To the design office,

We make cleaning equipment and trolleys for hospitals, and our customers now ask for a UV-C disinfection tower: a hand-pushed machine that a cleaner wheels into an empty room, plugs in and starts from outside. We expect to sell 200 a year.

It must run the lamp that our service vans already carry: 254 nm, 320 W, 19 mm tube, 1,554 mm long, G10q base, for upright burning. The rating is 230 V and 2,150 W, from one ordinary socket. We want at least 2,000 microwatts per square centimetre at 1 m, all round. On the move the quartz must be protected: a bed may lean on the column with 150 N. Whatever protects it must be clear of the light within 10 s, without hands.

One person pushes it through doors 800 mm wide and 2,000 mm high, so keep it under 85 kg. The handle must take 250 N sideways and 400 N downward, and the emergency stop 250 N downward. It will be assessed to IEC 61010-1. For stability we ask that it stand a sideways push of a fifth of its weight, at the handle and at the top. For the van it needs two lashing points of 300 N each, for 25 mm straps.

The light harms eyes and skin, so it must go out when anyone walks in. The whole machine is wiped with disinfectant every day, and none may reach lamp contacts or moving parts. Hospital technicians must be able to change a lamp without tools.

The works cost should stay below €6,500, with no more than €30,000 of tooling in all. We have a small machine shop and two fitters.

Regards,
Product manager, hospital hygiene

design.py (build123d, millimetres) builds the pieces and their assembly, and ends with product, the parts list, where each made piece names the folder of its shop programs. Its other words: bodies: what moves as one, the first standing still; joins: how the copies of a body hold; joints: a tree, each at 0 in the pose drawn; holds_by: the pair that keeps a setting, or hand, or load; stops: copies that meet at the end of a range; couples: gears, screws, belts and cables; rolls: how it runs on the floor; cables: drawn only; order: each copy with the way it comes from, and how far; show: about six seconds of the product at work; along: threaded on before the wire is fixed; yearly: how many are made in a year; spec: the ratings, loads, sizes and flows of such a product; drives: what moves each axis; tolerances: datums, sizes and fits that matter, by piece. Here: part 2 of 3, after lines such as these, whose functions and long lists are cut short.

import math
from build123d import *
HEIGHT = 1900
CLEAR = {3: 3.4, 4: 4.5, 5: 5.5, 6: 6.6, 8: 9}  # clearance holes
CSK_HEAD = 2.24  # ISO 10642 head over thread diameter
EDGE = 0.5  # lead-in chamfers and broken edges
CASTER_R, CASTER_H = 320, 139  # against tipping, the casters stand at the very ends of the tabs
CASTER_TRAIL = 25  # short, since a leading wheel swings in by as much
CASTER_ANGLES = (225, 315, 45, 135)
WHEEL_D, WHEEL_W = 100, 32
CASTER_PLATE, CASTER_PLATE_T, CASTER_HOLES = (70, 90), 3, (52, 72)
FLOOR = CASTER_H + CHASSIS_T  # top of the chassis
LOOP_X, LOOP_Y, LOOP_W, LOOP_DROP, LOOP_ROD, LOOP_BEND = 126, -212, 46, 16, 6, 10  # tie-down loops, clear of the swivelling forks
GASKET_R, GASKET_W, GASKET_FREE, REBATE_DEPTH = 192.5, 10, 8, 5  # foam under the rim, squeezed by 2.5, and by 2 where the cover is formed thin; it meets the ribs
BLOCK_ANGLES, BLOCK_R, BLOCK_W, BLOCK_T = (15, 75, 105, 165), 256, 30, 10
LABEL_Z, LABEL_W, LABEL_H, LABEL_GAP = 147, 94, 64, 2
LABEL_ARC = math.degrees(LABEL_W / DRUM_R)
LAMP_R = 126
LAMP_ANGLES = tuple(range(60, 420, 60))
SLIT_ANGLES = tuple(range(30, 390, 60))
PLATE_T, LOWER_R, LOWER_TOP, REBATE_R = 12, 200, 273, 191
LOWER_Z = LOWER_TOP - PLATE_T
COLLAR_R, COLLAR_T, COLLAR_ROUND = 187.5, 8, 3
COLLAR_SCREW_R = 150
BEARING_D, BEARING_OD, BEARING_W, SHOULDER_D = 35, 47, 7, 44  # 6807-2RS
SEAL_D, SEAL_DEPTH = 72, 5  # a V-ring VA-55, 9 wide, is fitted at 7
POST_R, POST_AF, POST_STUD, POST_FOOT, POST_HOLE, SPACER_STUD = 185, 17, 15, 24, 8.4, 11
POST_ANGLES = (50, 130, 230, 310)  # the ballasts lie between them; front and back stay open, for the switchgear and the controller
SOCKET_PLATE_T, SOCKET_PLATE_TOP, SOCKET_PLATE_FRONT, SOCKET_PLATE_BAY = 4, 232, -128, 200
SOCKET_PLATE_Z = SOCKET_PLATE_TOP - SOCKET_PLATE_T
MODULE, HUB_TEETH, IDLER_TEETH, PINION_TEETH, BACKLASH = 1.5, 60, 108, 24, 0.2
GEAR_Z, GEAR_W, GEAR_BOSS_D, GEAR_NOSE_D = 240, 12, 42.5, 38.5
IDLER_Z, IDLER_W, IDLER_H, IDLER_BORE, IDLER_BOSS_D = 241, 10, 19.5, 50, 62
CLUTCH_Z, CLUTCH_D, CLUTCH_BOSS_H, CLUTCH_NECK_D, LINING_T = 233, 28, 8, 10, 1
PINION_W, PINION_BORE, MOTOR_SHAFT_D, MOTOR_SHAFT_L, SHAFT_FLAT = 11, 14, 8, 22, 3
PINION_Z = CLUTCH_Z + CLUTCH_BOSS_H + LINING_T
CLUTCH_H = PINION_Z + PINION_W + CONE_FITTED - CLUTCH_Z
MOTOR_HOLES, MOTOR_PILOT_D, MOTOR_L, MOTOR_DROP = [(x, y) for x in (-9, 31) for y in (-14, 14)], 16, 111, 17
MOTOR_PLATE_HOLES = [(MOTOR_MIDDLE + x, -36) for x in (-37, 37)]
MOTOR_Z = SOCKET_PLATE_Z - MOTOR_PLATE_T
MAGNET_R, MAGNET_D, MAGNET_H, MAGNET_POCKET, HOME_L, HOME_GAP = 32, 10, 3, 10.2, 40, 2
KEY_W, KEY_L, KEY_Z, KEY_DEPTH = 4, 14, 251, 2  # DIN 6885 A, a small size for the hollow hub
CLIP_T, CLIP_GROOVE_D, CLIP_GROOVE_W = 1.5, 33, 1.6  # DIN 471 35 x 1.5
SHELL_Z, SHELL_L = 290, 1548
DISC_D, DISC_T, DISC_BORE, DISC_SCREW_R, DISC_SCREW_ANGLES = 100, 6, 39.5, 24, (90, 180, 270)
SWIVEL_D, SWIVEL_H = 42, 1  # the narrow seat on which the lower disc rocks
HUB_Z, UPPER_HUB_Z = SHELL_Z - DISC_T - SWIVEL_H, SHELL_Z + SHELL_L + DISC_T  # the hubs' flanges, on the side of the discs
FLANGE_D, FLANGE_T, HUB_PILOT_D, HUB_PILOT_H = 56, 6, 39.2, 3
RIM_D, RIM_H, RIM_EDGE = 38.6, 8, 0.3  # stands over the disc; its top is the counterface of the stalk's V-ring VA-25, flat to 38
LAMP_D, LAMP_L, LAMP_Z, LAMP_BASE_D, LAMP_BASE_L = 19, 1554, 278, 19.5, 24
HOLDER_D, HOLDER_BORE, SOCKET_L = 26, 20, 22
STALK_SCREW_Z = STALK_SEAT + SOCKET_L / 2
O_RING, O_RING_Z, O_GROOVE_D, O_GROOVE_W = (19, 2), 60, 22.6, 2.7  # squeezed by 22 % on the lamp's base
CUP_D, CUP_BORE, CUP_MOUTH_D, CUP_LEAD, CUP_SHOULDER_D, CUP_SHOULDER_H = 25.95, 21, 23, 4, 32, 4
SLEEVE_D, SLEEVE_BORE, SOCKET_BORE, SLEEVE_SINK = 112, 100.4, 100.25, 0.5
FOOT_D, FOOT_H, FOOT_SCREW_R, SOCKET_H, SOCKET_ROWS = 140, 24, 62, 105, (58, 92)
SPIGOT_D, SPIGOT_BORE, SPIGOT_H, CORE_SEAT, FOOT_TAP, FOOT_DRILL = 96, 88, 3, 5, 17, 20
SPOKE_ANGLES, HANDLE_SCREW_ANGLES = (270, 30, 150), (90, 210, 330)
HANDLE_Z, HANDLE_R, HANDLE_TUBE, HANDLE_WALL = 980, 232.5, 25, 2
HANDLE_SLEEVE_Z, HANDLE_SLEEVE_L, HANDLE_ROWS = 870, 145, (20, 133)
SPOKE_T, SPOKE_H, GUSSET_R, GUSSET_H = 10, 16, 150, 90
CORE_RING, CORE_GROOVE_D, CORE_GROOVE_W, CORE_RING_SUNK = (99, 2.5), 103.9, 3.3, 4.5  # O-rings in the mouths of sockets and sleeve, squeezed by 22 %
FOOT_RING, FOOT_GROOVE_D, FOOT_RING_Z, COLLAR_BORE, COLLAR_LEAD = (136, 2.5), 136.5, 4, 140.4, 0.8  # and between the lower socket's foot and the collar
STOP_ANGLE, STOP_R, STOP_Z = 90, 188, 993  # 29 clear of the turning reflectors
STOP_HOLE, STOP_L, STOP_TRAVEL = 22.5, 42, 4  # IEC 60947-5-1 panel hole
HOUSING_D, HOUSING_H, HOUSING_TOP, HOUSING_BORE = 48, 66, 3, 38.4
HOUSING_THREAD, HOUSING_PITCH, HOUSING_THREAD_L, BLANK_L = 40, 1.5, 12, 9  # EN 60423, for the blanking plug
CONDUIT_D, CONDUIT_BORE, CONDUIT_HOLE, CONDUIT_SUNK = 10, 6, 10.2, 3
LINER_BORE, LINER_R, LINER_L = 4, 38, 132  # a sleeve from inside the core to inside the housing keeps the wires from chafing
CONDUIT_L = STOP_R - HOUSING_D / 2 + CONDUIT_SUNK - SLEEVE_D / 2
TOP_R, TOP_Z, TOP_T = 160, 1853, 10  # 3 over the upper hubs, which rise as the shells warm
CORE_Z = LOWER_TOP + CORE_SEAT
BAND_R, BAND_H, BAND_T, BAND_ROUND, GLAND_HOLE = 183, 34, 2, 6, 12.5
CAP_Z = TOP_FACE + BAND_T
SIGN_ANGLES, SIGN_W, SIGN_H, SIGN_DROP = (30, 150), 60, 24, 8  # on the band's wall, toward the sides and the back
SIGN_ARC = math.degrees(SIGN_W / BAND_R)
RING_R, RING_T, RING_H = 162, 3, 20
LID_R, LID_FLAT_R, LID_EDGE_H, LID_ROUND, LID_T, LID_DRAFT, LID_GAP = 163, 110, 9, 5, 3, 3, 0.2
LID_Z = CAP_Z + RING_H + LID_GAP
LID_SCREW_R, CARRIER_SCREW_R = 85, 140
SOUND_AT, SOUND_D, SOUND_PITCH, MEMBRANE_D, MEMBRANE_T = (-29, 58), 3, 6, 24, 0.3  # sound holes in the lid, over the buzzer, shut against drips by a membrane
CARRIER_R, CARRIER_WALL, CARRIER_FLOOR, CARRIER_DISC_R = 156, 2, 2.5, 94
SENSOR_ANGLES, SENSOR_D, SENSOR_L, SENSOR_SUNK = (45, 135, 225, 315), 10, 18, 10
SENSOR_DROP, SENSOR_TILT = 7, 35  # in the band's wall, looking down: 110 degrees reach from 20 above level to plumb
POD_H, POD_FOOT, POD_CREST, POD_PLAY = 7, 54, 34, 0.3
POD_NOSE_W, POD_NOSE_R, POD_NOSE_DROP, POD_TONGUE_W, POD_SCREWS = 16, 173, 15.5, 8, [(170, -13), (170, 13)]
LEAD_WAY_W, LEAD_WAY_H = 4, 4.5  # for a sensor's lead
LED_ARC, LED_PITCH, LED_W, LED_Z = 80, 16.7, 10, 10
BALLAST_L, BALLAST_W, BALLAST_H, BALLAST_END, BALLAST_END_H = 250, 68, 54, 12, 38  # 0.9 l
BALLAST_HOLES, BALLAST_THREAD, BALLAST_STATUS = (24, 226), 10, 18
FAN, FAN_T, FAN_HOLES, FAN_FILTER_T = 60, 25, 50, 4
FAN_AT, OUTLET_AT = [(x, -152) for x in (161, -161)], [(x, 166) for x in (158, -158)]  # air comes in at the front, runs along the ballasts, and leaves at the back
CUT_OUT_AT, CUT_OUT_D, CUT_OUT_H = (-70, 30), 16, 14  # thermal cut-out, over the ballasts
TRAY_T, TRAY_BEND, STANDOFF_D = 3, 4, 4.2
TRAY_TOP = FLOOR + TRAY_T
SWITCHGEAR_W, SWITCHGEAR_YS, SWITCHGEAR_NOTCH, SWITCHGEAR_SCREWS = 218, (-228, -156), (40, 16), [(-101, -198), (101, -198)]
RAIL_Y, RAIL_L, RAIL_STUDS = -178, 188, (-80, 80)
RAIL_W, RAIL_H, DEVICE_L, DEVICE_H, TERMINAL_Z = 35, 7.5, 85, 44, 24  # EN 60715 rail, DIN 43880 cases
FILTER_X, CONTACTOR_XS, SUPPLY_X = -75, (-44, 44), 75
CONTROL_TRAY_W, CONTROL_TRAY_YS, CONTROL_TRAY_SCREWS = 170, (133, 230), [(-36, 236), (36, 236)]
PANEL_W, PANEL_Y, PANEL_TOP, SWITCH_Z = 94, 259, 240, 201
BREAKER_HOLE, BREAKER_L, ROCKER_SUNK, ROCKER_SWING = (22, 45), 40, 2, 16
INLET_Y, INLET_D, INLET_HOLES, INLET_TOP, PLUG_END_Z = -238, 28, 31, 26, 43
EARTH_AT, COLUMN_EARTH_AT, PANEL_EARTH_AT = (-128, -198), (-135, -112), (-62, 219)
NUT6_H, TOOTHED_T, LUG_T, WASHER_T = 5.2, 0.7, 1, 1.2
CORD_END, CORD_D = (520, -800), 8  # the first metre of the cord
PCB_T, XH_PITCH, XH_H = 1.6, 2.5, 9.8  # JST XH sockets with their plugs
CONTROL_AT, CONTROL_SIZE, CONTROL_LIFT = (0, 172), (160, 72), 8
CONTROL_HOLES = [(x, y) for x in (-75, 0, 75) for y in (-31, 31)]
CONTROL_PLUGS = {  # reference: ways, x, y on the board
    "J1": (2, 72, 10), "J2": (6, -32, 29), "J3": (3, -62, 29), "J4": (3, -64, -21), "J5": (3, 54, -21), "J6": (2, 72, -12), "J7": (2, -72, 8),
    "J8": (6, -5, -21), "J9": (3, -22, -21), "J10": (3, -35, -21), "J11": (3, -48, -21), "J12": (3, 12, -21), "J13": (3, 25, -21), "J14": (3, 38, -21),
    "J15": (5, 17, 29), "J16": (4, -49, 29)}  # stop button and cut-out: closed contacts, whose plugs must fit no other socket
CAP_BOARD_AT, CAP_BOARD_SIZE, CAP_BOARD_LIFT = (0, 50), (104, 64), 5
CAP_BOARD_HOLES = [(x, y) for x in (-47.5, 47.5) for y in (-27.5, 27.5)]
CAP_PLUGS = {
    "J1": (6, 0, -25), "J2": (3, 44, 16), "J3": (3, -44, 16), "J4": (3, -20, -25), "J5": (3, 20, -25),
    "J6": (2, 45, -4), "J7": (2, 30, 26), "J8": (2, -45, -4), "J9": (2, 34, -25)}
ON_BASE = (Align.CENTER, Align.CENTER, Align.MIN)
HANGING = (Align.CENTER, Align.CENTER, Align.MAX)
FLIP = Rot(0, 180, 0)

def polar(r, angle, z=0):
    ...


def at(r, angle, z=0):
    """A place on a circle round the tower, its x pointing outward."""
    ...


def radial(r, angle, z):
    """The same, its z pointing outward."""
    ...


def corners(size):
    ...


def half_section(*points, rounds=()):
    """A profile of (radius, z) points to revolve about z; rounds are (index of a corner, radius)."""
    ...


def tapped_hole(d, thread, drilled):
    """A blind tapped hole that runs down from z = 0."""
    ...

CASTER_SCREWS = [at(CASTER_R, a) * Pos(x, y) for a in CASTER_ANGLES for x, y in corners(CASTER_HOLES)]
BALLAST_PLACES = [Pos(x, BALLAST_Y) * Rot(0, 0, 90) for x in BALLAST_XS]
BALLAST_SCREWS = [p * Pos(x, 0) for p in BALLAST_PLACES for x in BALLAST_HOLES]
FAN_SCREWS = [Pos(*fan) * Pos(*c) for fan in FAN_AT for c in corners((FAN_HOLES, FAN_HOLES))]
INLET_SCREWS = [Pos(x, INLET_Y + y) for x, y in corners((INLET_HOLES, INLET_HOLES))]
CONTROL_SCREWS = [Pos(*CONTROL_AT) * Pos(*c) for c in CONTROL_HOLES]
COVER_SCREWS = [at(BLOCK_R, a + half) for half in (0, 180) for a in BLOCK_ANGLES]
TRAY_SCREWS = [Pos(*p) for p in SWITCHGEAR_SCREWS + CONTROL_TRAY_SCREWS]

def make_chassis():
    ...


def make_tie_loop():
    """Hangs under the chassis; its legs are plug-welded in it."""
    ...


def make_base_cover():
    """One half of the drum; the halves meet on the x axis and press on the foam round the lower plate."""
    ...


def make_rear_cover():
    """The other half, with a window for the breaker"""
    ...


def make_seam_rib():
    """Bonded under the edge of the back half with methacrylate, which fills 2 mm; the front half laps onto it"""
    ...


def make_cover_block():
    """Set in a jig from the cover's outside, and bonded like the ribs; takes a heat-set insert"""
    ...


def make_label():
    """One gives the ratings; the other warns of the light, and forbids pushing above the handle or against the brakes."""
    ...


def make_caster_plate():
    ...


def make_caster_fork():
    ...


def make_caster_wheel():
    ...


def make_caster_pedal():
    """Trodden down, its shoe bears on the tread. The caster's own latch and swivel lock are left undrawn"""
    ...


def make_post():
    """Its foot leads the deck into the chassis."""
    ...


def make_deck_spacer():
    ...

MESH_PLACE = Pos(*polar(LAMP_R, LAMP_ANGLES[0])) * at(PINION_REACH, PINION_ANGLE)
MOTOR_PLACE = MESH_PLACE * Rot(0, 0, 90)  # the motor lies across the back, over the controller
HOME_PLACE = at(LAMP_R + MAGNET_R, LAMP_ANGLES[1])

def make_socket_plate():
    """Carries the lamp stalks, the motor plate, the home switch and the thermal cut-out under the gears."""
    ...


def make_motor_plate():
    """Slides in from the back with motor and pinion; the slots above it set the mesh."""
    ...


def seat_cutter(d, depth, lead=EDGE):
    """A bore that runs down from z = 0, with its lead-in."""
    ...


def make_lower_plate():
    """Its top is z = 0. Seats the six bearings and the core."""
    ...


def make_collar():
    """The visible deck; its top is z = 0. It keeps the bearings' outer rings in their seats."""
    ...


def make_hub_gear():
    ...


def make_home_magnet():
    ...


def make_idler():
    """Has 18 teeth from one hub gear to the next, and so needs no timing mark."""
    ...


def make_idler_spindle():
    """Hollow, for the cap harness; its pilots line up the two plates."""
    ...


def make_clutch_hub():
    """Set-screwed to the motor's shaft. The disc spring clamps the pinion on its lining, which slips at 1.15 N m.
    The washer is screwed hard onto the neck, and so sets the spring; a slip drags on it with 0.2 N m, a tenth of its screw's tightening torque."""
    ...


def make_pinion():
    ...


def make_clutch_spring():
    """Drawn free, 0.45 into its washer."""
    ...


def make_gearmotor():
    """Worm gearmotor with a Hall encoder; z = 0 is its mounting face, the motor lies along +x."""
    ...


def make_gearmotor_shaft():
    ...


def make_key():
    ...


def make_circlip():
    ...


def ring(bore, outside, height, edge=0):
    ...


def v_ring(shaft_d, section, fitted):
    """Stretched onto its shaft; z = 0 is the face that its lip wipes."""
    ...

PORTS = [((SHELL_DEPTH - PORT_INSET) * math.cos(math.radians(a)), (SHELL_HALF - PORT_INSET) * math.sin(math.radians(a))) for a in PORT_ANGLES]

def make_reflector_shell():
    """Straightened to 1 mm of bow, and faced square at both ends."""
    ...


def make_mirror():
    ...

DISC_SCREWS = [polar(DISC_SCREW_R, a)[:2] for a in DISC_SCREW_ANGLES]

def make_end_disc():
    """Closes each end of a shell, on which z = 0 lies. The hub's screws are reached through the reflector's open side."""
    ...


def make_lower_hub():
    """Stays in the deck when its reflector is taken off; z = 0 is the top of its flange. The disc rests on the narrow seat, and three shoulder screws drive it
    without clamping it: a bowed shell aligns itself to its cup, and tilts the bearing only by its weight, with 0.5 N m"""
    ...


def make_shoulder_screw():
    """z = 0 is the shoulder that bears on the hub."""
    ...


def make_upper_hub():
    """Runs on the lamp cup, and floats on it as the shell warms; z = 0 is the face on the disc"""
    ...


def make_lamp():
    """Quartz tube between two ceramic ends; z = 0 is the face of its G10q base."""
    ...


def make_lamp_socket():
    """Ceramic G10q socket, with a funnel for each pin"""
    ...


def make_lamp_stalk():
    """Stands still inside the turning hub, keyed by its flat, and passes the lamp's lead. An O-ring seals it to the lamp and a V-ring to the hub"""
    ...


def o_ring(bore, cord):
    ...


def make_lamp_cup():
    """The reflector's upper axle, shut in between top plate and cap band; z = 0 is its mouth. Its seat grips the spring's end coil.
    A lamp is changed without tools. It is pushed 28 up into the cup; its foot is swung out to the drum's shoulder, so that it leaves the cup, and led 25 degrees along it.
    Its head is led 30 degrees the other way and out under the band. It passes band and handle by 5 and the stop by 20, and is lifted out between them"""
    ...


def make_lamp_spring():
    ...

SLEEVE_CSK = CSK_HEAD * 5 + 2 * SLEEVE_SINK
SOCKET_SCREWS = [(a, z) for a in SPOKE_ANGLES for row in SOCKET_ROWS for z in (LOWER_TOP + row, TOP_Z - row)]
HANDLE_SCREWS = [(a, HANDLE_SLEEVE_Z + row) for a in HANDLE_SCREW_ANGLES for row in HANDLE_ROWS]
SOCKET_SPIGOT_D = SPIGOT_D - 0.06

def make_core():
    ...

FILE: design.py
def make_core_socket():
    """One at each end of the core; z = 0 lies on the plate. An O-ring seals its mouth, and another the lower one's foot in the collar."""
    spigot, foot, sleeve, bore = SOCKET_SPIGOT_D / 2, FOOT_D / 2, SLEEVE_D / 2, SOCKET_BORE / 2
    with BuildPart() as socket:
        revolve(half_section((SPIGOT_BORE / 2, -SPIGOT_H), (spigot - EDGE, -SPIGOT_H), (spigot, EDGE - SPIGOT_H), (spigot, 0), (foot, 0), (foot, FOOT_H - 1), (foot - 1, FOOT_H), (sleeve, FOOT_H),
                             (sleeve, SOCKET_H - 1), (sleeve - 1, SOCKET_H), (bore + 1, SOCKET_H), (bore, SOCKET_H - 1), (bore, CORE_SEAT), (SPIGOT_BORE / 2, CORE_SEAT)), Axis.Z)
        with Locations((0, 0, SOCKET_H - CORE_RING_SUNK)):
            Cylinder(CORE_GROOVE_D / 2, CORE_GROOVE_W, mode=Mode.SUBTRACT)
        with Locations((0, 0, FOOT_RING_Z - CORE_GROOVE_W / 2)):
            add(ring(FOOT_GROOVE_D, FOOT_D + 1, CORE_GROOVE_W), mode=Mode.SUBTRACT)
        with PolarLocations(FOOT_SCREW_R, 6), Locations(FLIP):
            add(tapped_hole(8, FOOT_TAP, FOOT_DRILL), mode=Mode.SUBTRACT)
        with Locations([radial(sleeve, a, z) for a in SPOKE_ANGLES for z in SOCKET_ROWS]):
            CounterSinkHole(CLEAR[5] / 2, SLEEVE_CSK / 2, 8, 90)
    return socket.part


def make_handle_sleeve():
    """The O-ring in its top keeps wiping fluid from the hole by which the stop's leads enter the core."""
    sleeve, bore, high = SLEEVE_D / 2, SLEEVE_BORE / 2, HANDLE_SLEEVE_L
    with BuildPart() as part:
        revolve(half_section((bore + 1, 0), (sleeve - 1, 0), (sleeve, 1), (sleeve, high - 1), (sleeve - 1, high), (bore + 1, high), (bore, high - 1), (bore, 1)), Axis.Z)
        with Locations([radial(sleeve, a, z) for a in HANDLE_SCREW_ANGLES for z in HANDLE_ROWS]):
            CounterSinkHole(CLEAR[5] / 2, SLEEVE_CSK / 2, 8, 90)
        with Locations((0, 0, high - CORE_RING_SUNK)):
            Cylinder(CORE_GROOVE_D / 2, CORE_GROOVE_W, mode=Mode.SUBTRACT)
        with Locations(radial(sleeve, STOP_ANGLE, HANDLE_Z - HANDLE_SLEEVE_Z)):
            Hole(CONDUIT_BORE / 2, 8)
    return part.part


def spoke_blank():
    """x is the radius from the tower's axis, y the height above the handle's middle."""
    root, half = SLEEVE_D / 2, SPOKE_H / 2
    with BuildSketch(mode=Mode.PRIVATE) as blank:
        Polygon((root, half), (root, -GUSSET_H), (root + 8, -GUSSET_H), (GUSSET_R, -half), (HANDLE_R - 6, -half), (HANDLE_R - 6, half), align=None)
        fillet(blank.vertices().sort_by_distance((GUSSET_R, -half, 0))[0], 40)
        with Locations((HANDLE_R, 0)):
            Circle(HANDLE_TUBE / 2 + 0.1, mode=Mode.SUBTRACT)
    return blank.sketch


def make_handle_spoke():
    with BuildPart() as spoke:
        extrude(spoke_blank(), SPOKE_T, dir=(0, 0, 1))
    return spoke.part


def make_handle_ring():
    with BuildPart() as hoop:
        Torus(HANDLE_R, HANDLE_TUBE / 2)
        Torus(HANDLE_R, HANDLE_TUBE / 2 - HANDLE_WALL, mode=Mode.SUBTRACT)
    return hoop.part


def make_stop_housing():
    """A cup upside down, which sheds what drips on it; its top is z = 0, and the conduit enters from -x"""
    outside, bore, mouth, hole = HOUSING_D / 2, HOUSING_BORE / 2, HOUSING_THREAD / 2, STOP_HOLE / 2
    with BuildPart() as housing:
        revolve(half_section((hole, 0), (outside - 1, 0), (outside, -1), (outside, EDGE - HOUSING_H), (outside - EDGE, -HOUSING_H), (mouth, -HOUSING_H), (mouth, HOUSING_THREAD_L - HOUSING_H),
                             (bore, HOUSING_THREAD_L - HOUSING_H), (bore, -HOUSING_TOP), (hole, -HOUSING_TOP)), Axis.Z)
        with Locations(radial(outside, 180, HANDLE_Z - STOP_Z)):
            Hole(CONDUIT_HOLE / 2, 8)
    return housing.part


def saddle_blank():
    """x is the radius from the tower's axis, y the height above the handle's middle."""
    root = STOP_R + HOUSING_D / 2
    with BuildSketch(mode=Mode.PRIVATE) as blank:
        with Locations((root, 0)):
            Rectangle(HANDLE_R - 6 - root, SPOKE_H, align=(Align.MIN, Align.CENTER))
        with Locations((HANDLE_R, 0)):
            Circle(HANDLE_TUBE / 2 + 0.1, mode=Mode.SUBTRACT)
    return blank.sketch


def make_stop_saddle():
    """Carries the stop's housing on the handle ring"""
    with BuildPart() as saddle:
        extrude(saddle_blank(), SPOKE_T, dir=(0, 0, 1))
    return saddle.part


def make_stop_conduit():
    """Leads the stop's wires through the rear slit, out of the lamps' light; as narrow as a spoke"""
    with BuildPart() as conduit:
        Cylinder(CONDUIT_D / 2, CONDUIT_L, align=ON_BASE)
        Hole(CONDUIT_BORE / 2)
    return conduit.part


def make_blanking_plug():
    """z = 0 is the face that bears on the housing. Its own seal is left undrawn"""
    with BuildPart() as plug:
        Cylinder(HOUSING_THREAD / 2, BLANK_L, align=HANGING)
        Cylinder(HOUSING_THREAD / 2 + 2, 4, align=ON_BASE)
        with BuildSketch(Plane.XY.offset(4)):
            RegularPolygon(5, 6, major_radius=False)
        extrude(amount=-6, mode=Mode.SUBTRACT)
    return plug.part


# ================================================================ Cap

POD_SCREW_PLACES = [at(0, a) * Pos(*p) for a in SENSOR_ANGLES for p in POD_SCREWS]
SENSOR_PLACE = Pos(BAND_R, 0, -SENSOR_DROP) * Rot(0, 90 + SENSOR_TILT, 0) * Pos(0, 0, -SENSOR_SUNK)  # in its pod
CAP_BOARD_SCREWS = [Pos(*CAP_BOARD_AT) * Pos(*c) for c in CAP_BOARD_HOLES]


def make_top_plate():
    """Its top is z = 0"""
    with BuildPart() as plate:
        Cylinder(TOP_R, TOP_T, align=HANGING)
        with Locations(Pos(0, 0, -TOP_T) * FLIP):
            add(seat_cutter(SPIGOT_D, TOP_T, 1), mode=Mode.SUBTRACT)
        with PolarLocations(LAMP_R, 6):
            CounterBoreHole(HOLDER_D / 2, CUP_SHOULDER_D / 2 + 0.2, CUP_SHOULDER_H)
        with PolarLocations(FOOT_SCREW_R, 6):
            CounterSinkHole(CLEAR[8] / 2, CSK_HEAD * 4, counter_sink_angle=90)
        with PolarLocations(CARRIER_SCREW_R, 6, SLIT_ANGLES[0]):
            Hole(2)
    return plate.part


def pod_nose(play):
    """The nose of a sensor pod from above, grown by play; it runs on past the band's wall."""
    with BuildSketch(mode=Mode.PRIVATE) as nose:
        SlotCenterPoint((BAND_R, 0), (POD_NOSE_R, 0), POD_NOSE_W + 2 * play)
    return nose.sketch


def make_cap_band():
    """Spun dish over the top plate; its top is z = 0."""
    inner = BAND_R - BAND_T
    with BuildPart() as band:
        revolve(half_section((0, 0), (BAND_R, 0), (BAND_R, -BAND_H), (inner, -BAND_H), (inner, -BAND_T), (0, -BAND_T), rounds=((1, BAND_ROUND), (4, BAND_ROUND - BAND_T))), Axis.Z)
        Hole(GLAND_HOLE / 2)
        with PolarLocations(LAMP_R, 6):
            Hole(HOLDER_D / 2 + 0.5)
        with PolarLocations(CARRIER_SCREW_R, 6, SLIT_ANGLES[0]):
            Hole(CLEAR[4] / 2)
        with Locations(POD_SCREW_PLACES):
            Hole(CLEAR[3] / 2)
        with BuildSketch():
            with PolarLocations(0, 4, SENSOR_ANGLES[0]):
                add(pod_nose(POD_PLAY))
        extrude(amount=-POD_NOSE_DROP - POD_PLAY, mode=Mode.SUBTRACT)
    return band.part


def make_tipping_sign():
    """No pushing, no leaning (ISO 7010 P017 and P041)"""
    with BuildPart() as sign:
        top, bottom = -SIGN_DROP, -SIGN_DROP - SIGN_H
        revolve(half_section((BAND_R, bottom), (BAND_R + 0.3, bottom), (BAND_R + 0.3, top), (BAND_R, top)), Axis.Z, SIGN_ARC)
    return sign.part


def make_sensor_pod():
    """A saddle on the band, whose nose carries a sensor out through the band's corner; its tongue keys the warning ring. x is the radius from the tower's axis, z = 0 the band's top."""
    inner, flat, tongue = RING_R + POD_PLAY, BAND_R - BAND_ROUND, RING_R - RING_T
    with BuildPart() as pod:
        with BuildSketch(Plane.YZ) as saddle:
            Polygon((-POD_FOOT / 2, 0), (POD_FOOT / 2, 0), (POD_CREST / 2, POD_H), (-POD_CREST / 2, POD_H), align=None)
            fillet(saddle.vertices().group_by(Axis.Y)[-1], BAND_ROUND)
        extrude(amount=BAND_R)
        revolve(half_section((inner, 0), (flat, 0), (flat - 1, POD_H), (inner, POD_H), rounds=((2, 2),)), Axis.Z, mode=Mode.INTERSECT)
        extrude(Pos(0, 0, POD_H) * pod_nose(0), -POD_H - POD_NOSE_DROP)
        with Locations((tongue, 0)):
            Box(2 * RING_T, POD_TONGUE_W, POD_H, align=(Align.MIN, Align.CENTER, Align.MIN))
        revolve(half_section((0, -POD_NOSE_DROP), (BAND_R, -POD_NOSE_DROP), (BAND_R, POD_H), (0, POD_H), rounds=((2, BAND_ROUND),)), Axis.Z, mode=Mode.INTERSECT)
        with Locations(SENSOR_PLACE):
            Cylinder(SENSOR_D / 2 + 0.2, SENSOR_L, align=ON_BASE, mode=Mode.SUBTRACT)
        with Locations((tongue, 0, LEAD_WAY_H)):
            Box(SENSOR_PLACE.position.X + 2 - tongue, LEAD_WAY_W, LEAD_WAY_H + 3, align=(Align.MIN, Align.CENTER, Align.MAX), mode=Mode.SUBTRACT)
        with Locations(POD_SCREWS):
            Hole(2, 5.5)
    return pod.part


LED_ANGLES = tuple(a - 45 for a in SENSOR_ANGLES)
LED_LEAD_ANGLES = (338, 98, 202, 278)  # the leads pass between the lamp cups


def make_light_carrier():
    """Carries the LED strips, the cap board and the lid"""
    post_h = HEIGHT - LID_T - CAP_Z
    with BuildPart() as carrier:
        with BuildSketch():
            Circle(CARRIER_DISC_R)
            for angle in SLIT_ANGLES[:3]:
                Rectangle(2 * CARRIER_R - CARRIER_WALL, 16, rotation=angle)
            with Locations(CAP_BOARD_SCREWS):
                Circle(7)
            Circle(13, mode=Mode.SUBTRACT)
            with PolarLocations(CARRIER_SCREW_R, 6, SLIT_ANGLES[0]):
                Circle(CLEAR[4] / 2, mode=Mode.SUBTRACT)
        extrude(amount=CARRIER_FLOOR)
        with BuildSketch():
            Circle(CARRIER_R)
            Circle(CARRIER_R - CARRIER_WALL, mode=Mode.SUBTRACT)
            with PolarLocations(CARRIER_R - 1, 4, SENSOR_ANGLES[0]):
                Rectangle(10, POD_TONGUE_W + 4, align=(Align.MIN, Align.CENTER))
            Circle(RING_R - RING_T - 0.4, mode=Mode.INTERSECT)  # four ribs centre the warning ring
        extrude(amount=RING_H - 1)
        with PolarLocations(CARRIER_R, 4, SENSOR_ANGLES[0]):
            Box(10, LEAD_WAY_W, LEAD_WAY_H, align=ON_BASE, mode=Mode.SUBTRACT)
        with Locations([radial(CARRIER_R, a, LED_Z) for a in LED_LEAD_ANGLES]):
            Hole(2.5, 4)
        with Locations(CAP_BOARD_SCREWS):
            Cylinder(4, CAP_BOARD_LIFT, align=ON_BASE)
            Hole(2)
        with PolarLocations(LID_SCREW_R, 3, SPOKE_ANGLES[0]):
            Cylinder(5.5, post_h, align=ON_BASE)
            with Locations((0, 0, post_h)):
                Hole(2.5, 10)
    return carrier.part


def make_warning_ring():
    """Smoked band over the LEDs, notched for the pods' tongues."""
    with BuildPart() as band:
        Cylinder(RING_R, RING_H, align=ON_BASE)
        Hole(RING_R - RING_T)
        with PolarLocations(RING_R, 4, SENSOR_ANGLES[0]):
            Box(4 * RING_T, POD_TONGUE_W + 2 * POD_PLAY, POD_H + POD_PLAY, align=ON_BASE, mode=Mode.SUBTRACT)
    return band.part


def lid_section(inset, bottom):
    """The lid as a solid, its faces set in by inset; z = 0 is its rim."""
    side = lambda z: LID_R - inset - z * math.tan(math.radians(LID_DRAFT))
    top, edge = HEIGHT - LID_Z - inset, LID_EDGE_H - inset * 0.9
    return half_section((0, bottom), (side(bottom), bottom), (side(edge), edge), (LID_FLAT_R, top), (0, top), rounds=((2, LID_ROUND + LID_T - inset), (3, 200)))


SOUND_HOLES = [Pos(*SOUND_AT) * p for p in (Pos(), *(at(SOUND_PITCH, a) for a in LAMP_ANGLES))]


def make_lid():
    with BuildPart() as lid:
        revolve(lid_section(0, 0), Axis.Z)
        revolve(lid_section(LID_T, -1), Axis.Z, mode=Mode.SUBTRACT)
        with PolarLocations(LID_SCREW_R, 3, SPOKE_ANGLES[0]):
            Hole(CLEAR[4] / 2 + 0.25)
        with Locations(SOUND_HOLES):
            Hole(SOUND_D / 2)
    return lid.part


def make_led_strip():
    """A length of self-adhesive strip, as it lies round the carrier."""
    step = math.degrees(LED_PITCH / CARRIER_R)
    count = int(LED_ARC / step)
    with BuildPart() as strip:
        revolve(half_section((CARRIER_R, -LED_W / 2), (CARRIER_R + 0.5, -LED_W / 2), (CARRIER_R + 0.5, LED_W / 2), (CARRIER_R, LED_W / 2)), Axis.Z, LED_ARC)
        with Locations([at(CARRIER_R + 1.1, LED_ARC / 2 + step * (k - (count - 1) / 2)) for k in range(count)]):
            Box(1.6, 5, 5)
    return strip.part


def make_motion_sensor():
    """Infrared sensor with a domed lens toward +z; z = 0 is its back."""
    r = SENSOR_D / 2
    with BuildPart() as sensor:
        revolve(half_section((0, 0), (r, 0), (r, SENSOR_L), (0, SENSOR_L), rounds=((2, r - 0.5),)), Axis.Z)
    return sensor.part


# ================================================================ Boards and bought electrics

def bare_board(size, holes):
    with BuildPart() as board:
        with BuildSketch():
            RectangleRounded(*size, 2)
            with Locations(holes):
                Circle(1.6, mode=Mode.SUBTRACT)
        extrude(amount=PCB_T)
    return board.part


def make_control_board():
    return bare_board(CONTROL_SIZE, CONTROL_HOLES)


def make_cap_board():
    return bare_board(CAP_BOARD_SIZE, CAP_BOARD_HOLES)


BEND_Y, BEND_Z = PANEL_Y - TRAY_T - TRAY_BEND, TRAY_T + TRAY_BEND  # the axis of the control tray's bend


def control_tray_floor():
    front, back = CONTROL_TRAY_YS
    with BuildSketch(mode=Mode.PRIVATE) as floor:
        with Locations((0, front)):
            RectangleRounded(CONTROL_TRAY_W, back - front, 5, align=(Align.CENTER, Align.MIN))
            Rectangle(PANEL_W, BEND_Y - front, align=(Align.CENTER, Align.MIN))
        with Locations(CONTROL_TRAY_SCREWS):
            Circle(CLEAR[5] / 2, mode=Mode.SUBTRACT)
    return floor.sketch


def panel_blank():
    """y = 0 is where the bend ends."""
    foot = FLOOR + BEND_Z
    with BuildSketch(mode=Mode.PRIVATE) as panel:
        Rectangle(PANEL_W, PANEL_TOP - foot, align=(Align.CENTER, Align.MIN))
        fillet(panel.vertices().group_by(Axis.Y)[-1], 5)
        with Locations((0, SWITCH_Z - foot)):
            Rectangle(*BREAKER_HOLE, mode=Mode.SUBTRACT)
    return panel.sketch


def make_control_tray():
    """Draws out at the back with the controller; its upright is the panel for the breaker, behind the cover's wall. z = 0 lies on the chassis."""
    with BuildPart() as tray:
        extrude(control_tray_floor(), TRAY_T, dir=(0, 0, 1))
        with BuildSketch(Plane.XZ.offset(-BEND_Y)):
            Rectangle(PANEL_W, TRAY_T, align=(Align.CENTER, Align.MIN))
        revolve(axis=Axis((0, BEND_Y, BEND_Z), (1, 0, 0)), revolution_arc=90)
        with BuildSketch(Plane((0, PANEL_Y, BEND_Z), x_dir=(1, 0, 0), z_dir=(0, -1, 0))):
            add(panel_blank())
        extrude(amount=TRAY_T)
        with Locations(CONTROL_SCREWS):
            Hole(STANDOFF_D / 2)
        with Locations(PANEL_EARTH_AT):
            Hole(3)
    return tray.part


def switchgear_tray_blank():
    front, back = SWITCHGEAR_YS
    with BuildSketch(mode=Mode.PRIVATE) as blank:
        with Locations((0, front)):
            RectangleRounded(SWITCHGEAR_W, back - front, 5, align=(Align.CENTER, Align.MIN))
            RectangleRounded(SWITCHGEAR_NOTCH[0], 2 * SWITCHGEAR_NOTCH[1], 5, mode=Mode.SUBTRACT)
        with Locations(SWITCHGEAR_SCREWS):
            Circle(CLEAR[5] / 2, mode=Mode.SUBTRACT)
    return blank.sketch


def make_switchgear_tray():
    """Is lifted over the inlet and drawn out at the front with the rail, so that every terminal is wired in the open."""
    with BuildPart() as tray:
        extrude(switchgear_tray_blank(), TRAY_T, dir=(0, 0, 1))
        with Locations([(x, RAIL_Y) for x in RAIL_STUDS]):
            Hole(2.5)
    return tray.part


def xh_socket(ways):
    with BuildPart() as socket:
        Box(XH_PITCH * (ways + 1), 5.75, 7, align=ON_BASE)
        Box(XH_PITCH * (ways + 1) - 1.8, 4.1, XH_H, align=ON_BASE)
    return socket.part


def make_ballast():
    """The mains plug at x = 0, the lamp's and the status plug at the far end. It is screwed from under the chassis, and slides out sideways between the posts."""
    with BuildPart() as ballast:
        with Locations((BALLAST_L / 2, 0)):
            Box(BALLAST_L - 2 * BALLAST_END, BALLAST_W, BALLAST_H, align=ON_BASE)
            fillet(ballast.edges().filter_by(Axis.X).group_by(Axis.Z)[-1], 3)
            Box(BALLAST_L, BALLAST_W - 8, BALLAST_END_H, align=ON_BASE)
        with Locations([(x, 0) for x in BALLAST_HOLES]):
            Hole(2, BALLAST_THREAD)
    return ballast.part


def fan_frame(thickness):
    with BuildPart() as frame:
        with BuildSketch():
            RectangleRounded(FAN, FAN, 4)
            Circle(FAN / 2 - 2, mode=Mode.SUBTRACT)
        extrude(amount=thickness)
    return frame.part

def make_fan():
    with BuildPart() as fan:
        add(fan_frame(FAN_T))
        with GridLocations(FAN_HOLES, FAN_HOLES, 2, 2):
            Hole(CLEAR[4] / 2)
        with Locations((0, 0, FAN_T)):
            Cylinder(14, FAN_T - 2, align=HANGING)
            for angle in (0, 90):
                Box(FAN - 2, 4, 2, rotation=(0, 0, angle), align=HANGING)
        with Locations([at(19, 360 * k / 7, 11) * Rot(40, 0, 0) for k in range(7)]):
            Box(15, 14, 1.2)
    return fan.part


def make_fan_filter():
    """Clings under the chassis by its magnets, and is pulled off for cleaning."""
    with BuildPart() as screen:
        add(fan_frame(FAN_FILTER_T))
        with GridLocations(0, 8, 1, 7):
            Box(FAN - 2, 1.2, 1.5, align=ON_BASE)
    return screen.part


def make_cut_out():
    """Bimetal switch; z = 0 is the face round its stud."""
    with BuildPart() as switch:
        Cylinder(CUT_OUT_D / 2, CUT_OUT_H, align=HANGING)
        Cylinder(2, 9, align=ON_BASE)
    return switch.part


def make_rail():
    with BuildPart() as rail:
        with BuildSketch(Plane.YZ):
            Polygon((0, 0), (13.5, 0), (13.5, RAIL_H - 1), (RAIL_W / 2, RAIL_H - 1), (RAIL_W / 2, RAIL_H), (12.5, RAIL_H), (12.5, 1), (0, 1), align=None)
            mirror(about=Plane.YZ)
        extrude(amount=RAIL_L / 2, both=True)
        with Locations([(x, 0) for x in RAIL_STUDS]):
            Hole(CLEAR[5] / 2)
    return rail.part


def rail_case(width, length=DEVICE_L, nose=16):
    """A case that snaps onto the rail; z = 0 is the rail's top."""
    lip = RAIL_W / 2
    with BuildPart() as case:
        with BuildSketch(Plane.YZ):
            Polygon((0, 0), (lip + 0.05, 0), (lip + 0.05, -1.05), (lip - 0.6, -1.05), (lip + 0.05, -3), (lip + 1.5, -3), (lip + 1.5, 0), (length / 2, 0), (length / 2, DEVICE_H), (0, DEVICE_H), align=None)
            mirror(about=Plane.YZ)
            if nose:
                Rectangle(45, DEVICE_H + nose, align=(Align.CENTER, Align.MIN))
        extrude(amount=width / 2, both=True)
        with Locations([(x * width / 4, y * (length / 2 - 9), DEVICE_H) for x, y in corners((2, 2))]):
            Hole(2.5, 3)  # terminal screws
    return case.part


def make_breaker():
    """Mains switch and breaker in one; it snaps into the panel, whose face is z = 0."""
    wide, long = BREAKER_HOLE[0] - 0.3, BREAKER_HOLE[1] / 2 - 0.15
    with BuildPart() as breaker:
        with BuildSketch(Plane.YZ):
            Polygon((0, 0), (0, -BREAKER_L), (long, -BREAKER_L), (long, -10), (long + 0.7, -TRAY_T - 0.05), (long, -TRAY_T - 0.05), (long, 0), align=None)
            mirror(about=Plane.YZ)
        extrude(amount=wide / 2, both=True)
        with BuildSketch():
            RectangleRounded(BREAKER_HOLE[0] + 4, BREAKER_HOLE[1] + 5, 2)
        extrude(amount=3)
        with Locations((0, 0, -ROCKER_SUNK - 3)):
            Box(17.2, 36, 10, align=ON_BASE, mode=Mode.SUBTRACT)
        with Locations((0, 0, -ROCKER_SUNK)):
            Cylinder(1.5, wide, rotation=(0, 90, 0))
    return breaker.part


def make_breaker_rocker():
    """Turns about x, and lies on one half of its underside or on the other."""
    lean = math.radians(ROCKER_SWING / 2)
    ridge = -3 / math.cos(lean)
    with BuildPart() as rocker:
        with BuildSketch(Plane.YZ):
            Polygon((0, ridge), (15, ridge + 15 * math.tan(lean)), (15, 10), (0, 8), (-15, 10), (-15, ridge + 15 * math.tan(lean)), align=None)
            Circle(1.55, mode=Mode.SUBTRACT)
        extrude(amount=8.5, both=True)
    return rocker.part


def make_stop_switch():
    """z = 0 is the housing's top, on which its own gasket bears."""
    with BuildPart() as switch:
        revolve(half_section((0, -STOP_L), (10, -STOP_L), (10, -18), (11, -17), (11, 0), (15, 0), (15, 8), (13, 10), (8.05, 10), (8.05, 0), (9.6, 0), (9.6, -8), (0, -8)), Axis.Z)
    return switch.part


def make_stop_button():
    """Mushroom head of 40 mm; pressed, it latches until it is pulled. The latch is left undrawn"""
    under = 10 + STOP_TRAVEL
    with BuildPart() as button:
        revolve(half_section((0, -2), (9.5, -2), (9.5, 0), (8, 0), (8, under), (20, under), (20, under + 8), (10, under + 12), (0, under + 12), rounds=((6, 3), (7, 20))), Axis.Z)
    return button.part


def make_mains_inlet():
    """z = 0 is the chassis' underside."""
    with BuildPart() as inlet:
        with BuildSketch():
            RectangleRounded(INLET_HOLES + 8, INLET_HOLES + 8, 4)
            with GridLocations(INLET_HOLES, INLET_HOLES, 2, 2):
                Circle(CLEAR[3] / 2, mode=Mode.SUBTRACT)
        extrude(amount=-3)
        Cylinder(INLET_D / 2, INLET_TOP, align=ON_BASE)
        Cylinder(15, 24, align=HANGING)
    return inlet.part


def make_cord_connector():
    """Screws onto the inlet; its gland nut grips the cord."""
    end = PLUG_END_Z - CASTER_H
    with BuildPart() as plug:
        revolve(half_section((15, -9), (18.5, -9), (18.5, -46), (15, -50), (15, -60), (12, -60), (12, -66), (13, -66), (13, end), (0, end), (0, -24), (15, -24), rounds=((1, 3), (8, 3))), Axis.Z)
        with Locations((0, 0, -30)), PolarLocations(19.2, 12):  # flutes on the coupling ring and the gland nut
            Cylinder(2, 20, align=HANGING, mode=Mode.SUBTRACT)
        with Locations((0, 0, -66)), PolarLocations(13.8, 8):
            Cylinder(2, 20, align=HANGING, mode=Mode.SUBTRACT)
    return plug.part


def make_wall_plug():
    """CEE 7/7 plug, its pins toward +z."""
    with BuildPart() as plug:
        revolve(half_section((0, 0), (6, 0), (7, 22), (16, 34), (18.5, 48), (18.5, 66), (0, 66)), Axis.Z)
        with Locations((0, -9.5, 66), (0, 9.5, 66)):
            Cylinder(2.4, 19, align=ON_BASE)
    return plug.part


def make_ring_lug():
    with BuildPart() as lug:
        Cylinder(5.5, LUG_T, align=ON_BASE)
        with Locations((8, 0)):
            Box(12, 4, LUG_T, align=ON_BASE)
        with Locations(radial(10, 0, 2)):
            Cylinder(1.9, 8, align=ON_BASE)
        Hole(3.2)
    return lug.part


def make_gland():
    with BuildPart() as gland:
        with BuildSketch():
            RegularPolygon(7.5, 6, major_radius=False)
        extrude(amount=3.5)
        revolve(half_section((0, -8), (6, -8), (6, 5.5), (8.35, 5.5), (8.35, 16), (6, 22), (0, 22)), Axis.Z)
        Hole(2.1)
    return gland.part


# ================================================================ Standard fasteners

def screw(kind, d, length):
    """z = 0 is the face that bears on the work, or the top of a countersunk head or set screw."""
    r, tip = d / 2, 0.12 * d
    if kind == "cap":
        head_d = {3: 5.5, 4: 7, 5: 8.5, 6: 10, 8: 13}[d]
        head, top = [(r, 0), (head_d / 2, 0), (head_d / 2, 0.9 * d), (head_d / 2 - 0.1 * d, d)], d
    elif kind == "button":
        head_r = {4: 3.8, 5: 4.75}[d]
        head, top = [(r, 0), (head_r, 0), (head_r, 0.1 * d), (0.8 * head_r, 0.35 * d), (0.5 * head_r, 0.55 * d)], 0.55 * d
    elif kind == "countersunk":
        head, top = [(r, r - CSK_HEAD * r), (CSK_HEAD * r, 0)], 0
    else:
        head, top = [(r, 0)], 0
    with BuildPart() as part:
        revolve(half_section((0, -length), (r - tip, -length), (r, tip - length), *head, (0, top)), Axis.Z)
        with BuildSketch(Plane.XY.offset(top)):
            RegularPolygon((0.38 if kind == "cap" else 0.27) * d, 6, major_radius=False)
        extrude(amount=-0.4 * d, mode=Mode.SUBTRACT)
    return part.part


def nut(d, across, height):
    with BuildPart() as part:
        with BuildSketch():
            RegularPolygon(across / 2, 6, major_radius=False)
            Circle(d / 2, mode=Mode.SUBTRACT)
        extrude(amount=height)
    return part.part


def hex_bolt(d, across, height, length):
    """z = 0 is the face under its head."""
    r, tip = d / 2, 0.12 * d
    with BuildPart() as part:
        with BuildSketch():
            RegularPolygon(across / 2, 6, major_radius=False)
        extrude(amount=height)
        revolve(half_section((0, -length), (r - tip, -length), (r, tip - length), (r, 0), (0, 0)), Axis.Z)
    return part.part


def heat_set_insert(d, length):
    with BuildPart() as insert:
        Cylinder((d + 1) / 2, length, align=HANGING)
        Hole(d / 2)
    return insert.part


def rod(d, length):
    with BuildPart() as part:
        Cylinder(d / 2, length, align=ON_BASE)
    return part.part


# ================================================================ Assembly

def at_lamps(z):
    return [at(LAMP_R, a, z) for a in LAMP_ANGLES]


def up(z, places):
    return [Pos(0, 0, z) * p for p in places]


def on_rail(x):
    return Pos(x, RAIL_Y, TRAY_TOP + RAIL_H)


def plug_places(ways):
    """The sockets of that size on both boards, the controller's first."""
    return [place for w, place in PLUGS.values() if w == ways]


CASTERS = [Pos(*polar(CASTER_R, a)) for a in CASTER_ANGLES]
CONTROL_Z, CAP_BOARD_Z = FLOOR + CONTROL_LIFT, CAP_Z + CAP_BOARD_LIFT
PLUGS = {**{("base", ref): (ways, Pos(CONTROL_AT[0] + x, CONTROL_AT[1] + y, CONTROL_Z + PCB_T)) for ref, (ways, x, y) in CONTROL_PLUGS.items()},
         **{("cap", ref): (ways, Pos(CAP_BOARD_AT[0] + x, CAP_BOARD_AT[1] + y, CAP_BOARD_Z + PCB_T)) for ref, (ways, x, y) in CAP_PLUGS.items()}}
PINION_PLACE = MESH_PLACE * Rot(0, 0, 180 / PINION_TEETH)
BREAKER_PLACE = Pos(0, PANEL_Y, SWITCH_Z) * Rot(-90, 0, 0)  # its z points out of the panel
STOP_PLACE = at(STOP_R, STOP_ANGLE, STOP_Z)
CORD_WAY = -60  # the way that the wall plug points on the floor
# On the chassis' stud the supply's earth goes on first, under a washer and nut of its own (IEC 61010-1); the two bonding leads lie over them, under a second pair.
SUPPLY_LUG_Z = FLOOR + NUT6_H
BONDING_LUG_Z = SUPPLY_LUG_Z + LUG_T + TOOTHED_T + NUT6_H
EARTH_LUGS = [*[Pos(*EARTH_AT, z) * Rot(0, 0, a) for z, a in ((SUPPLY_LUG_Z, 300), (BONDING_LUG_Z, 70), (BONDING_LUG_Z + LUG_T, 185))],
              Pos(*COLUMN_EARTH_AT, SOCKET_PLATE_TOP + NUT6_H) * Rot(0, 0, 255), Pos(*PANEL_EARTH_AT, TRAY_TOP) * Rot(0, 0, 180)]
EARTH_WASHERS = [lug * Pos(0, 0, LUG_T) for lug in (EARTH_LUGS[0], *EARTH_LUGS[2:])]
CORE_RING_ZS = (LOWER_TOP + SOCKET_H - CORE_RING_SUNK, TOP_Z - SOCKET_H + CORE_RING_SUNK, HANDLE_SLEEVE_Z + HANDLE_SLEEVE_L - CORE_RING_SUNK)
PODS = [at(0, a, CAP_Z) for a in SENSOR_ANGLES]
DISCS = [p * end for p in at_lamps(SHELL_Z) for end in (Rot(180, 0, 0), Pos(0, 0, SHELL_L))]

if __name__ == "__main__":
    caster_plate, caster_fork, caster_wheel, caster_pedal = make_caster_plate(), make_caster_fork(), make_caster_wheel(), make_caster_pedal()
    tie_loop, block, post, spacer = make_tie_loop(), make_cover_block(), make_post(), make_deck_spacer()
    shell, liner, lower_hub, upper_hub, hub_gear = make_reflector_shell(), make_mirror(), make_lower_hub(), make_upper_hub(), make_hub_gear()
    inner_ring, outer_ring, end_disc = ring(BEARING_D, 38.8, BEARING_W, 0.3), ring(39, BEARING_OD, BEARING_W, 0.3), make_end_disc()
    hub_seal, stalk_seal, lamp_seal, core_seal = v_ring(FLANGE_D, 5, 7), v_ring(HOLDER_D, 4, 6), o_ring(*O_RING), o_ring(*CORE_RING)
    key, circlip, rib, label, insert, small_insert = make_key(), make_circlip(), make_seam_rib(), make_label(), heat_set_insert(4, 8), heat_set_insert(3, 4)
    lamp, lamp_socket, stalk, cup, spring = make_lamp(), make_lamp_socket(), make_lamp_stalk(), make_lamp_cup(), make_lamp_spring()
    core_socket, spoke, led_strip, pod, sensor = make_core_socket(), make_handle_spoke(), make_led_strip(), make_sensor_pod(), make_motion_sensor()
    ballast, fan, fan_filter, contactor, lug = make_ballast(), make_fan(), make_fan_filter(), rail_case(18), make_ring_lug()
    xh2, xh3, xh4, xh5, xh6 = xh_socket(2), xh_socket(3), xh_socket(4), xh_socket(5), xh_socket(6)
    board_spacer, rail_stud = ring(3, STANDOFF_D, CONTROL_LIFT), rod(5, 10)
    m3x6, m3x10, m4x10, m4x30 = screw("cap", 3, 6), screw("cap", 3, 10), screw("cap", 4, 10), screw("cap", 4, 30)
    m4x12, m4x20, m8x25 = screw("cap", 4, 12), screw("cap", 4, 20), screw("cap", 8, 25)
    m5x10, washer5, toothed = screw("cap", 5, 10), ring(5.3, 10, 1), ring(6.4, 11, TOOTHED_T)
    button4, button4x12, bolt6, shoulder_screw = screw("button", 4, 10), screw("button", 4, 12), hex_bolt(6, 10, 4, 10), make_shoulder_screw()
    csk4, csk5, csk8 = screw("countersunk", 4, 16), screw("countersunk", 5, 16), screw("countersunk", 8, 25)
    set3, nut5, nut6, nut8, lock_nut8, nut16 = screw("set", 3, 3), nut(5, 8, 4.7), nut(6, 10, NUT6_H), nut(8, 13, 4), nut(8, 13, 9.2), nut(16, 24, 8)

    assembly = Compound(children=[
        Pos(0, 0, CASTER_H) * make_chassis(),  # Chassis-1
        *[Pos(s * LOOP_X, LOOP_Y, CASTER_H) * tie_loop for s in (-1, 1)],  # Tie loop
        *[at(CASTER_R, a) * caster_plate for a in CASTER_ANGLES],  # Caster plate
        *[p * caster_fork for p in CASTERS],  # Caster fork
        *[p * Pos(0, -CASTER_TRAIL, WHEEL_D / 2) * Rot(0, 90, 0) * caster_wheel for p in CASTERS],  # Caster wheel
        *[p * caster_pedal for p in CASTERS],  # Caster pedal
        *[p * FLIP * bolt6 for p in up(CASTER_H - CASTER_PLATE_T, CASTER_SCREWS)],  # Caster screw
        Rot(0, 0, 180) * make_base_cover(),  # Base cover-1
        Pos() * make_rear_cover(),  # Rear cover-1
        *[at(0, a) * Pos(0, BLOCK_T / 2) * Rot(90, 0, 0) * rib for a in (0, 180)],  # Seam rib
        *[p * block for p in up(FLOOR, COVER_SCREWS)],  # Cover block
        *[p * FLIP * insert for p in up(FLOOR, COVER_SCREWS)],  # Cover insert
        *[p * FLIP * m4x20 for p in up(CASTER_H, COVER_SCREWS)],  # Cover screw
        *[Rot(0, 0, 270 + a) * label for a in (-LABEL_ARC * (1 + LABEL_GAP / LABEL_W / 2), LABEL_ARC * LABEL_GAP / LABEL_W / 2)],  # Rating label
        *[p * ballast for p in up(FLOOR, BALLAST_PLACES)],  # Ballast
        *[p * FLIP * m4x20 for p in up(CASTER_H, BALLAST_SCREWS)],  # Ballast screw
        *[Pos(*p, CASTER_H) * FLIP * fan_filter for p in FAN_AT],  # Fan filter
        *[Pos(*p, FLOOR) * fan for p in FAN_AT],  # Fan
        *[p * m4x30 for p in up(FLOOR + FAN_T, FAN_SCREWS)],  # Fan screw
        Pos(0, 0, FLOOR) * make_switchgear_tray(),  # Switchgear tray-1
        Pos(0, 0, FLOOR) * make_control_tray(),  # Control tray-1
        *[p * m5x10 for p in up(TRAY_TOP, TRAY_SCREWS)],  # Tray screw
        Pos(0, RAIL_Y, TRAY_TOP) * make_rail(),  # Rail-1
        *[Pos(x, RAIL_Y, FLOOR) * rail_stud for x in RAIL_STUDS],  # Rail stud
        *[Pos(x, RAIL_Y, TRAY_TOP + 1) * nut5 for x in RAIL_STUDS],  # Rail nut
        BREAKER_PLACE * make_breaker(),  # Breaker-1
        BREAKER_PLACE * Pos(0, 0, -ROCKER_SUNK) * Rot(ROCKER_SWING / 2, 0, 0) * make_breaker_rocker(),  # Breaker rocker-1
        on_rail(FILTER_X) * rail_case(36),  # Mains filter-1
        *[on_rail(x) * contactor for x in CONTACTOR_XS],  # Contactor
        on_rail(0) * rail_case(60, 44, 0),  # Terminal block-1
        on_rail(SUPPLY_X) * rail_case(35, nose=11),  # Power supply-1
        Pos(0, INLET_Y, CASTER_H) * make_mains_inlet(),  # Mains inlet-1
        *[p * FLIP * m3x10 for p in up(CASTER_H - 3, INLET_SCREWS)],  # Inlet screw
        Pos(0, INLET_Y, CASTER_H) * make_cord_connector(),  # Cord connector-1
        Pos(*CORD_END, 18.5) * radial(0, CORD_WAY, 0) * make_wall_plug(),  # Wall plug-1
        Pos(*EARTH_AT, CASTER_H) * FLIP * screw("cap", 6, 35),  # Earth stud-1
        Pos(*COLUMN_EARTH_AT, SOCKET_PLATE_Z) * FLIP * screw("cap", 6, 25),  # Column stud-1
        Pos(*PANEL_EARTH_AT, FLOOR) * rod(6, 12),  # Panel stud-1
        *[p * nut6 for p in (Pos(*EARTH_AT, FLOOR), Pos(*COLUMN_EARTH_AT, SOCKET_PLATE_TOP), *up(TOOTHED_T, EARTH_WASHERS))],  # Earth nut
        *[p * toothed for p in EARTH_WASHERS],  # Toothed washer
        *[p * lug for p in EARTH_LUGS],  # Earth lug
        *[p * board_spacer for p in up(FLOOR, CONTROL_SCREWS)],  # Board spacer
        Pos(*CONTROL_AT, CONTROL_Z) * make_control_board(),  # Control board-1
        *[p * m3x6 for p in up(CONTROL_Z + PCB_T, CONTROL_SCREWS)],  # Board screw
        *[p * xh2 for p in plug_places(2)],  # Socket XH2
        *[p * xh3 for p in plug_places(3)],  # Socket XH3
        *[p * xh4 for p in plug_places(4)],  # Socket XH4
        *[p * xh5 for p in plug_places(5)],  # Socket XH5
        *[p * xh6 for p in plug_places(6)],  # Socket XH6
        *[Pos(*polar(POST_R, a, FLOOR)) * post for a in POST_ANGLES],  # Post
        *[Pos(*polar(POST_R, a, CASTER_H)) * FLIP * lock_nut8 for a in POST_ANGLES],  # Post nut
        Pos(0, 0, SOCKET_PLATE_Z) * make_socket_plate(),  # Socket plate-1
        Pos(*CUT_OUT_AT, SOCKET_PLATE_Z) * make_cut_out(),  # Thermal cut-out-1
        Pos(*CUT_OUT_AT, SOCKET_PLATE_TOP) * nut(4, 7, 3.2),  # Cut-out nut-1
        *[Pos(*polar(POST_R, a, SOCKET_PLATE_TOP)) * spacer for a in POST_ANGLES],  # Deck spacer
        Pos(0, 0, LOWER_TOP) * make_lower_plate(),  # Lower plate-1
        Pos(0, 0, LOWER_TOP - REBATE_DEPTH) * ring(2 * GASKET_R, 2 * (GASKET_R + GASKET_W), GASKET_FREE),  # Cover gasket-1
        *[p * outer_ring for p in at_lamps(LOWER_TOP - BEARING_W)],  # Bearing outer ring
        *[p * inner_ring for p in at_lamps(LOWER_TOP - BEARING_W)],  # Bearing inner ring
        Pos(0, 0, LOWER_TOP + COLLAR_T) * make_collar(),  # Collar-1
        *[at(COLLAR_SCREW_R, a, LOWER_TOP + COLLAR_T) * csk5 for a in SLIT_ANGLES],  # Collar screw
        Pos(0, 0, SOCKET_PLATE_TOP) * make_idler_spindle(),  # Idler spindle-1
        Pos(0, 0, IDLER_Z) * Rot(0, 0, 180 / IDLER_TEETH) * make_idler(),  # Idler-1
        *[p * hub_gear for p in at_lamps(GEAR_Z)],  # Hub gear
        *[p * Pos(BEARING_D / 2 - KEY_DEPTH, 0) * key for p in at_lamps(KEY_Z)],  # Key
        *[p * circlip for p in at_lamps(GEAR_Z - CLIP_T)],  # Circlip
        Pos(0, 0, MOTOR_Z) * MOTOR_PLACE * make_motor_plate(),  # Motor plate-1
        *[MOTOR_PLACE * Pos(*p, SOCKET_PLATE_TOP) * washer5 for p in MOTOR_PLATE_HOLES],  # Motor plate washer
        *[MOTOR_PLACE * Pos(*p, SOCKET_PLATE_TOP + 1) * m5x10 for p in MOTOR_PLATE_HOLES],  # Motor plate screw
        Pos(0, 0, MOTOR_Z) * MOTOR_PLACE * make_gearmotor(),  # Gearmotor-1
        Pos(0, 0, MOTOR_Z) * PINION_PLACE * make_gearmotor_shaft(),  # Gearmotor shaft-1
        *[MOTOR_PLACE * Pos(*p, SOCKET_PLATE_Z) * m4x10 for p in MOTOR_HOLES],  # Motor screw
        Pos(0, 0, CLUTCH_Z) * PINION_PLACE * make_clutch_hub(),  # Clutch hub-1
        PINION_PLACE * radial(SHAFT_FLAT + 10, 0, CLUTCH_Z + CLUTCH_BOSS_H / 2) * screw("set", 4, 10),  # Pinion screw-1
        Pos(0, 0, PINION_Z - LINING_T) * PINION_PLACE * ring(PINION_BORE + 0.2, CLUTCH_D, LINING_T),  # Clutch lining-1
        Pos(0, 0, PINION_Z) * PINION_PLACE * make_pinion(),  # Pinion-1
        Pos(0, 0, PINION_Z + PINION_W) * PINION_PLACE * make_clutch_spring(),  # Clutch spring-1
        Pos(0, 0, CLUTCH_Z + CLUTCH_H) * PINION_PLACE * ring(5.3, 15, WASHER_T),  # Clutch washer-1
        Pos(0, 0, CLUTCH_Z + CLUTCH_H + WASHER_T) * PINION_PLACE * screw("button", 5, 8),  # Clutch screw-1
        Pos(0, 0, GEAR_Z) * HOME_PLACE * make_home_magnet(),  # Home magnet-1
        Pos(0, 0, GEAR_Z) * HOME_PLACE * FLIP * screw("countersunk", 3, 10),  # Magnet screw-1
        Pos(0, 0, GEAR_Z - HOME_GAP - HOME_L) * HOME_PLACE * rod(8, HOME_L),  # Home switch-1
        *[Pos(0, 0, z) * HOME_PLACE * nut8 for z in (SOCKET_PLATE_TOP, SOCKET_PLATE_Z - 4)],  # Switch nut
        *[p * stalk for p in at_lamps(SOCKET_PLATE_TOP)],  # Lamp stalk
        *[p * lamp_seal for p in at_lamps(SOCKET_PLATE_TOP + O_RING_Z)],  # Lamp seal
        *[p * stalk_seal for p in at_lamps(HUB_Z + RIM_H)],  # Stalk seal
        *[p * nut16 for p in at_lamps(SOCKET_PLATE_Z - 8)],  # Stalk nut
        *[p * lamp_socket for p in at_lamps(LAMP_Z)],  # Lamp socket
        *[p * radial(HOLDER_BORE / 2 + 2.9, 0, STALK_SCREW_Z) * set3 for p in at_lamps(SOCKET_PLATE_TOP)],  # Socket screw
        *[p * lamp for p in at_lamps(LAMP_Z)],  # Lamp
        *[p * lower_hub for p in at_lamps(HUB_Z)],  # Lower hub
        *[p * hub_seal for p in at_lamps(LOWER_TOP + COLLAR_T - SEAL_DEPTH)],  # V-ring seal
        *[p * shell for p in at_lamps(SHELL_Z)],  # Reflector shell
        *[p * liner for p in at_lamps(SHELL_Z)],  # Mirror
        *[p * end_disc for p in DISCS],  # End disc
        *[p * Pos(*port, DISC_T) * csk4 for p in DISCS for port in PORTS],  # Shell screw
        *[p * upper_hub for p in at_lamps(UPPER_HUB_Z)],  # Upper hub
        *[p * Pos(*hole, DISC_T + SWIVEL_H) * FLIP * shoulder_screw for p in DISCS[::2] for hole in DISC_SCREWS],  # Lower hub screw
        *[p * Pos(*hole) * FLIP * button4x12 for p in DISCS[1::2] for hole in DISC_SCREWS],  # Upper hub screw
        *[p * core_socket for p in (Pos(0, 0, LOWER_TOP), Pos(0, 0, TOP_Z) * FLIP)],  # Core socket
        *[at(FOOT_SCREW_R, a, LOWER_Z) * FLIP * m8x25 for a in LAMP_ANGLES],  # Foot screw
        Pos(0, 0, LOWER_TOP + FOOT_RING_Z) * o_ring(*FOOT_RING),  # Foot seal-1
        Pos(0, 0, CORE_Z) * make_core(),  # Core-1
        *[Pos(0, 0, z) * core_seal for z in CORE_RING_ZS],  # Core seal
        *[radial(SLEEVE_D / 2 - SLEEVE_SINK, a, z) * csk5 for a, z in SOCKET_SCREWS + HANDLE_SCREWS],  # Core screw
        Pos(0, 0, HANDLE_SLEEVE_Z) * make_handle_sleeve(),  # Handle sleeve-1
        *[at(0, a, HANDLE_Z) * Pos(0, SPOKE_T / 2) * Rot(90, 0, 0) * spoke for a in SPOKE_ANGLES],  # Handle spoke
        Pos(0, 0, HANDLE_Z) * make_handle_ring(),  # Handle ring-1
        at(0, STOP_ANGLE, HANDLE_Z) * Pos(0, SPOKE_T / 2) * Rot(90, 0, 0) * make_stop_saddle(),  # Stop saddle-1
        STOP_PLACE * make_stop_housing(),  # Stop housing-1
        radial(SLEEVE_D / 2, STOP_ANGLE, HANDLE_Z) * make_stop_conduit(),  # Stop conduit-1

        radial(LINER_R, STOP_ANGLE, HANDLE_Z) * ring(LINER_BORE, CONDUIT_BORE, LINER_L),  # Conduit liner-1
        STOP_PLACE * make_stop_switch(),  # Stop switch-1
        STOP_PLACE * make_stop_button(),  # Stop button-1
        STOP_PLACE * Pos(0, 0, -HOUSING_TOP) * FLIP * nut(22, 27, 5),  # Stop nut-1
        STOP_PLACE * Pos(0, 0, -HOUSING_H) * FLIP * make_blanking_plug(),  # Blanking plug-1
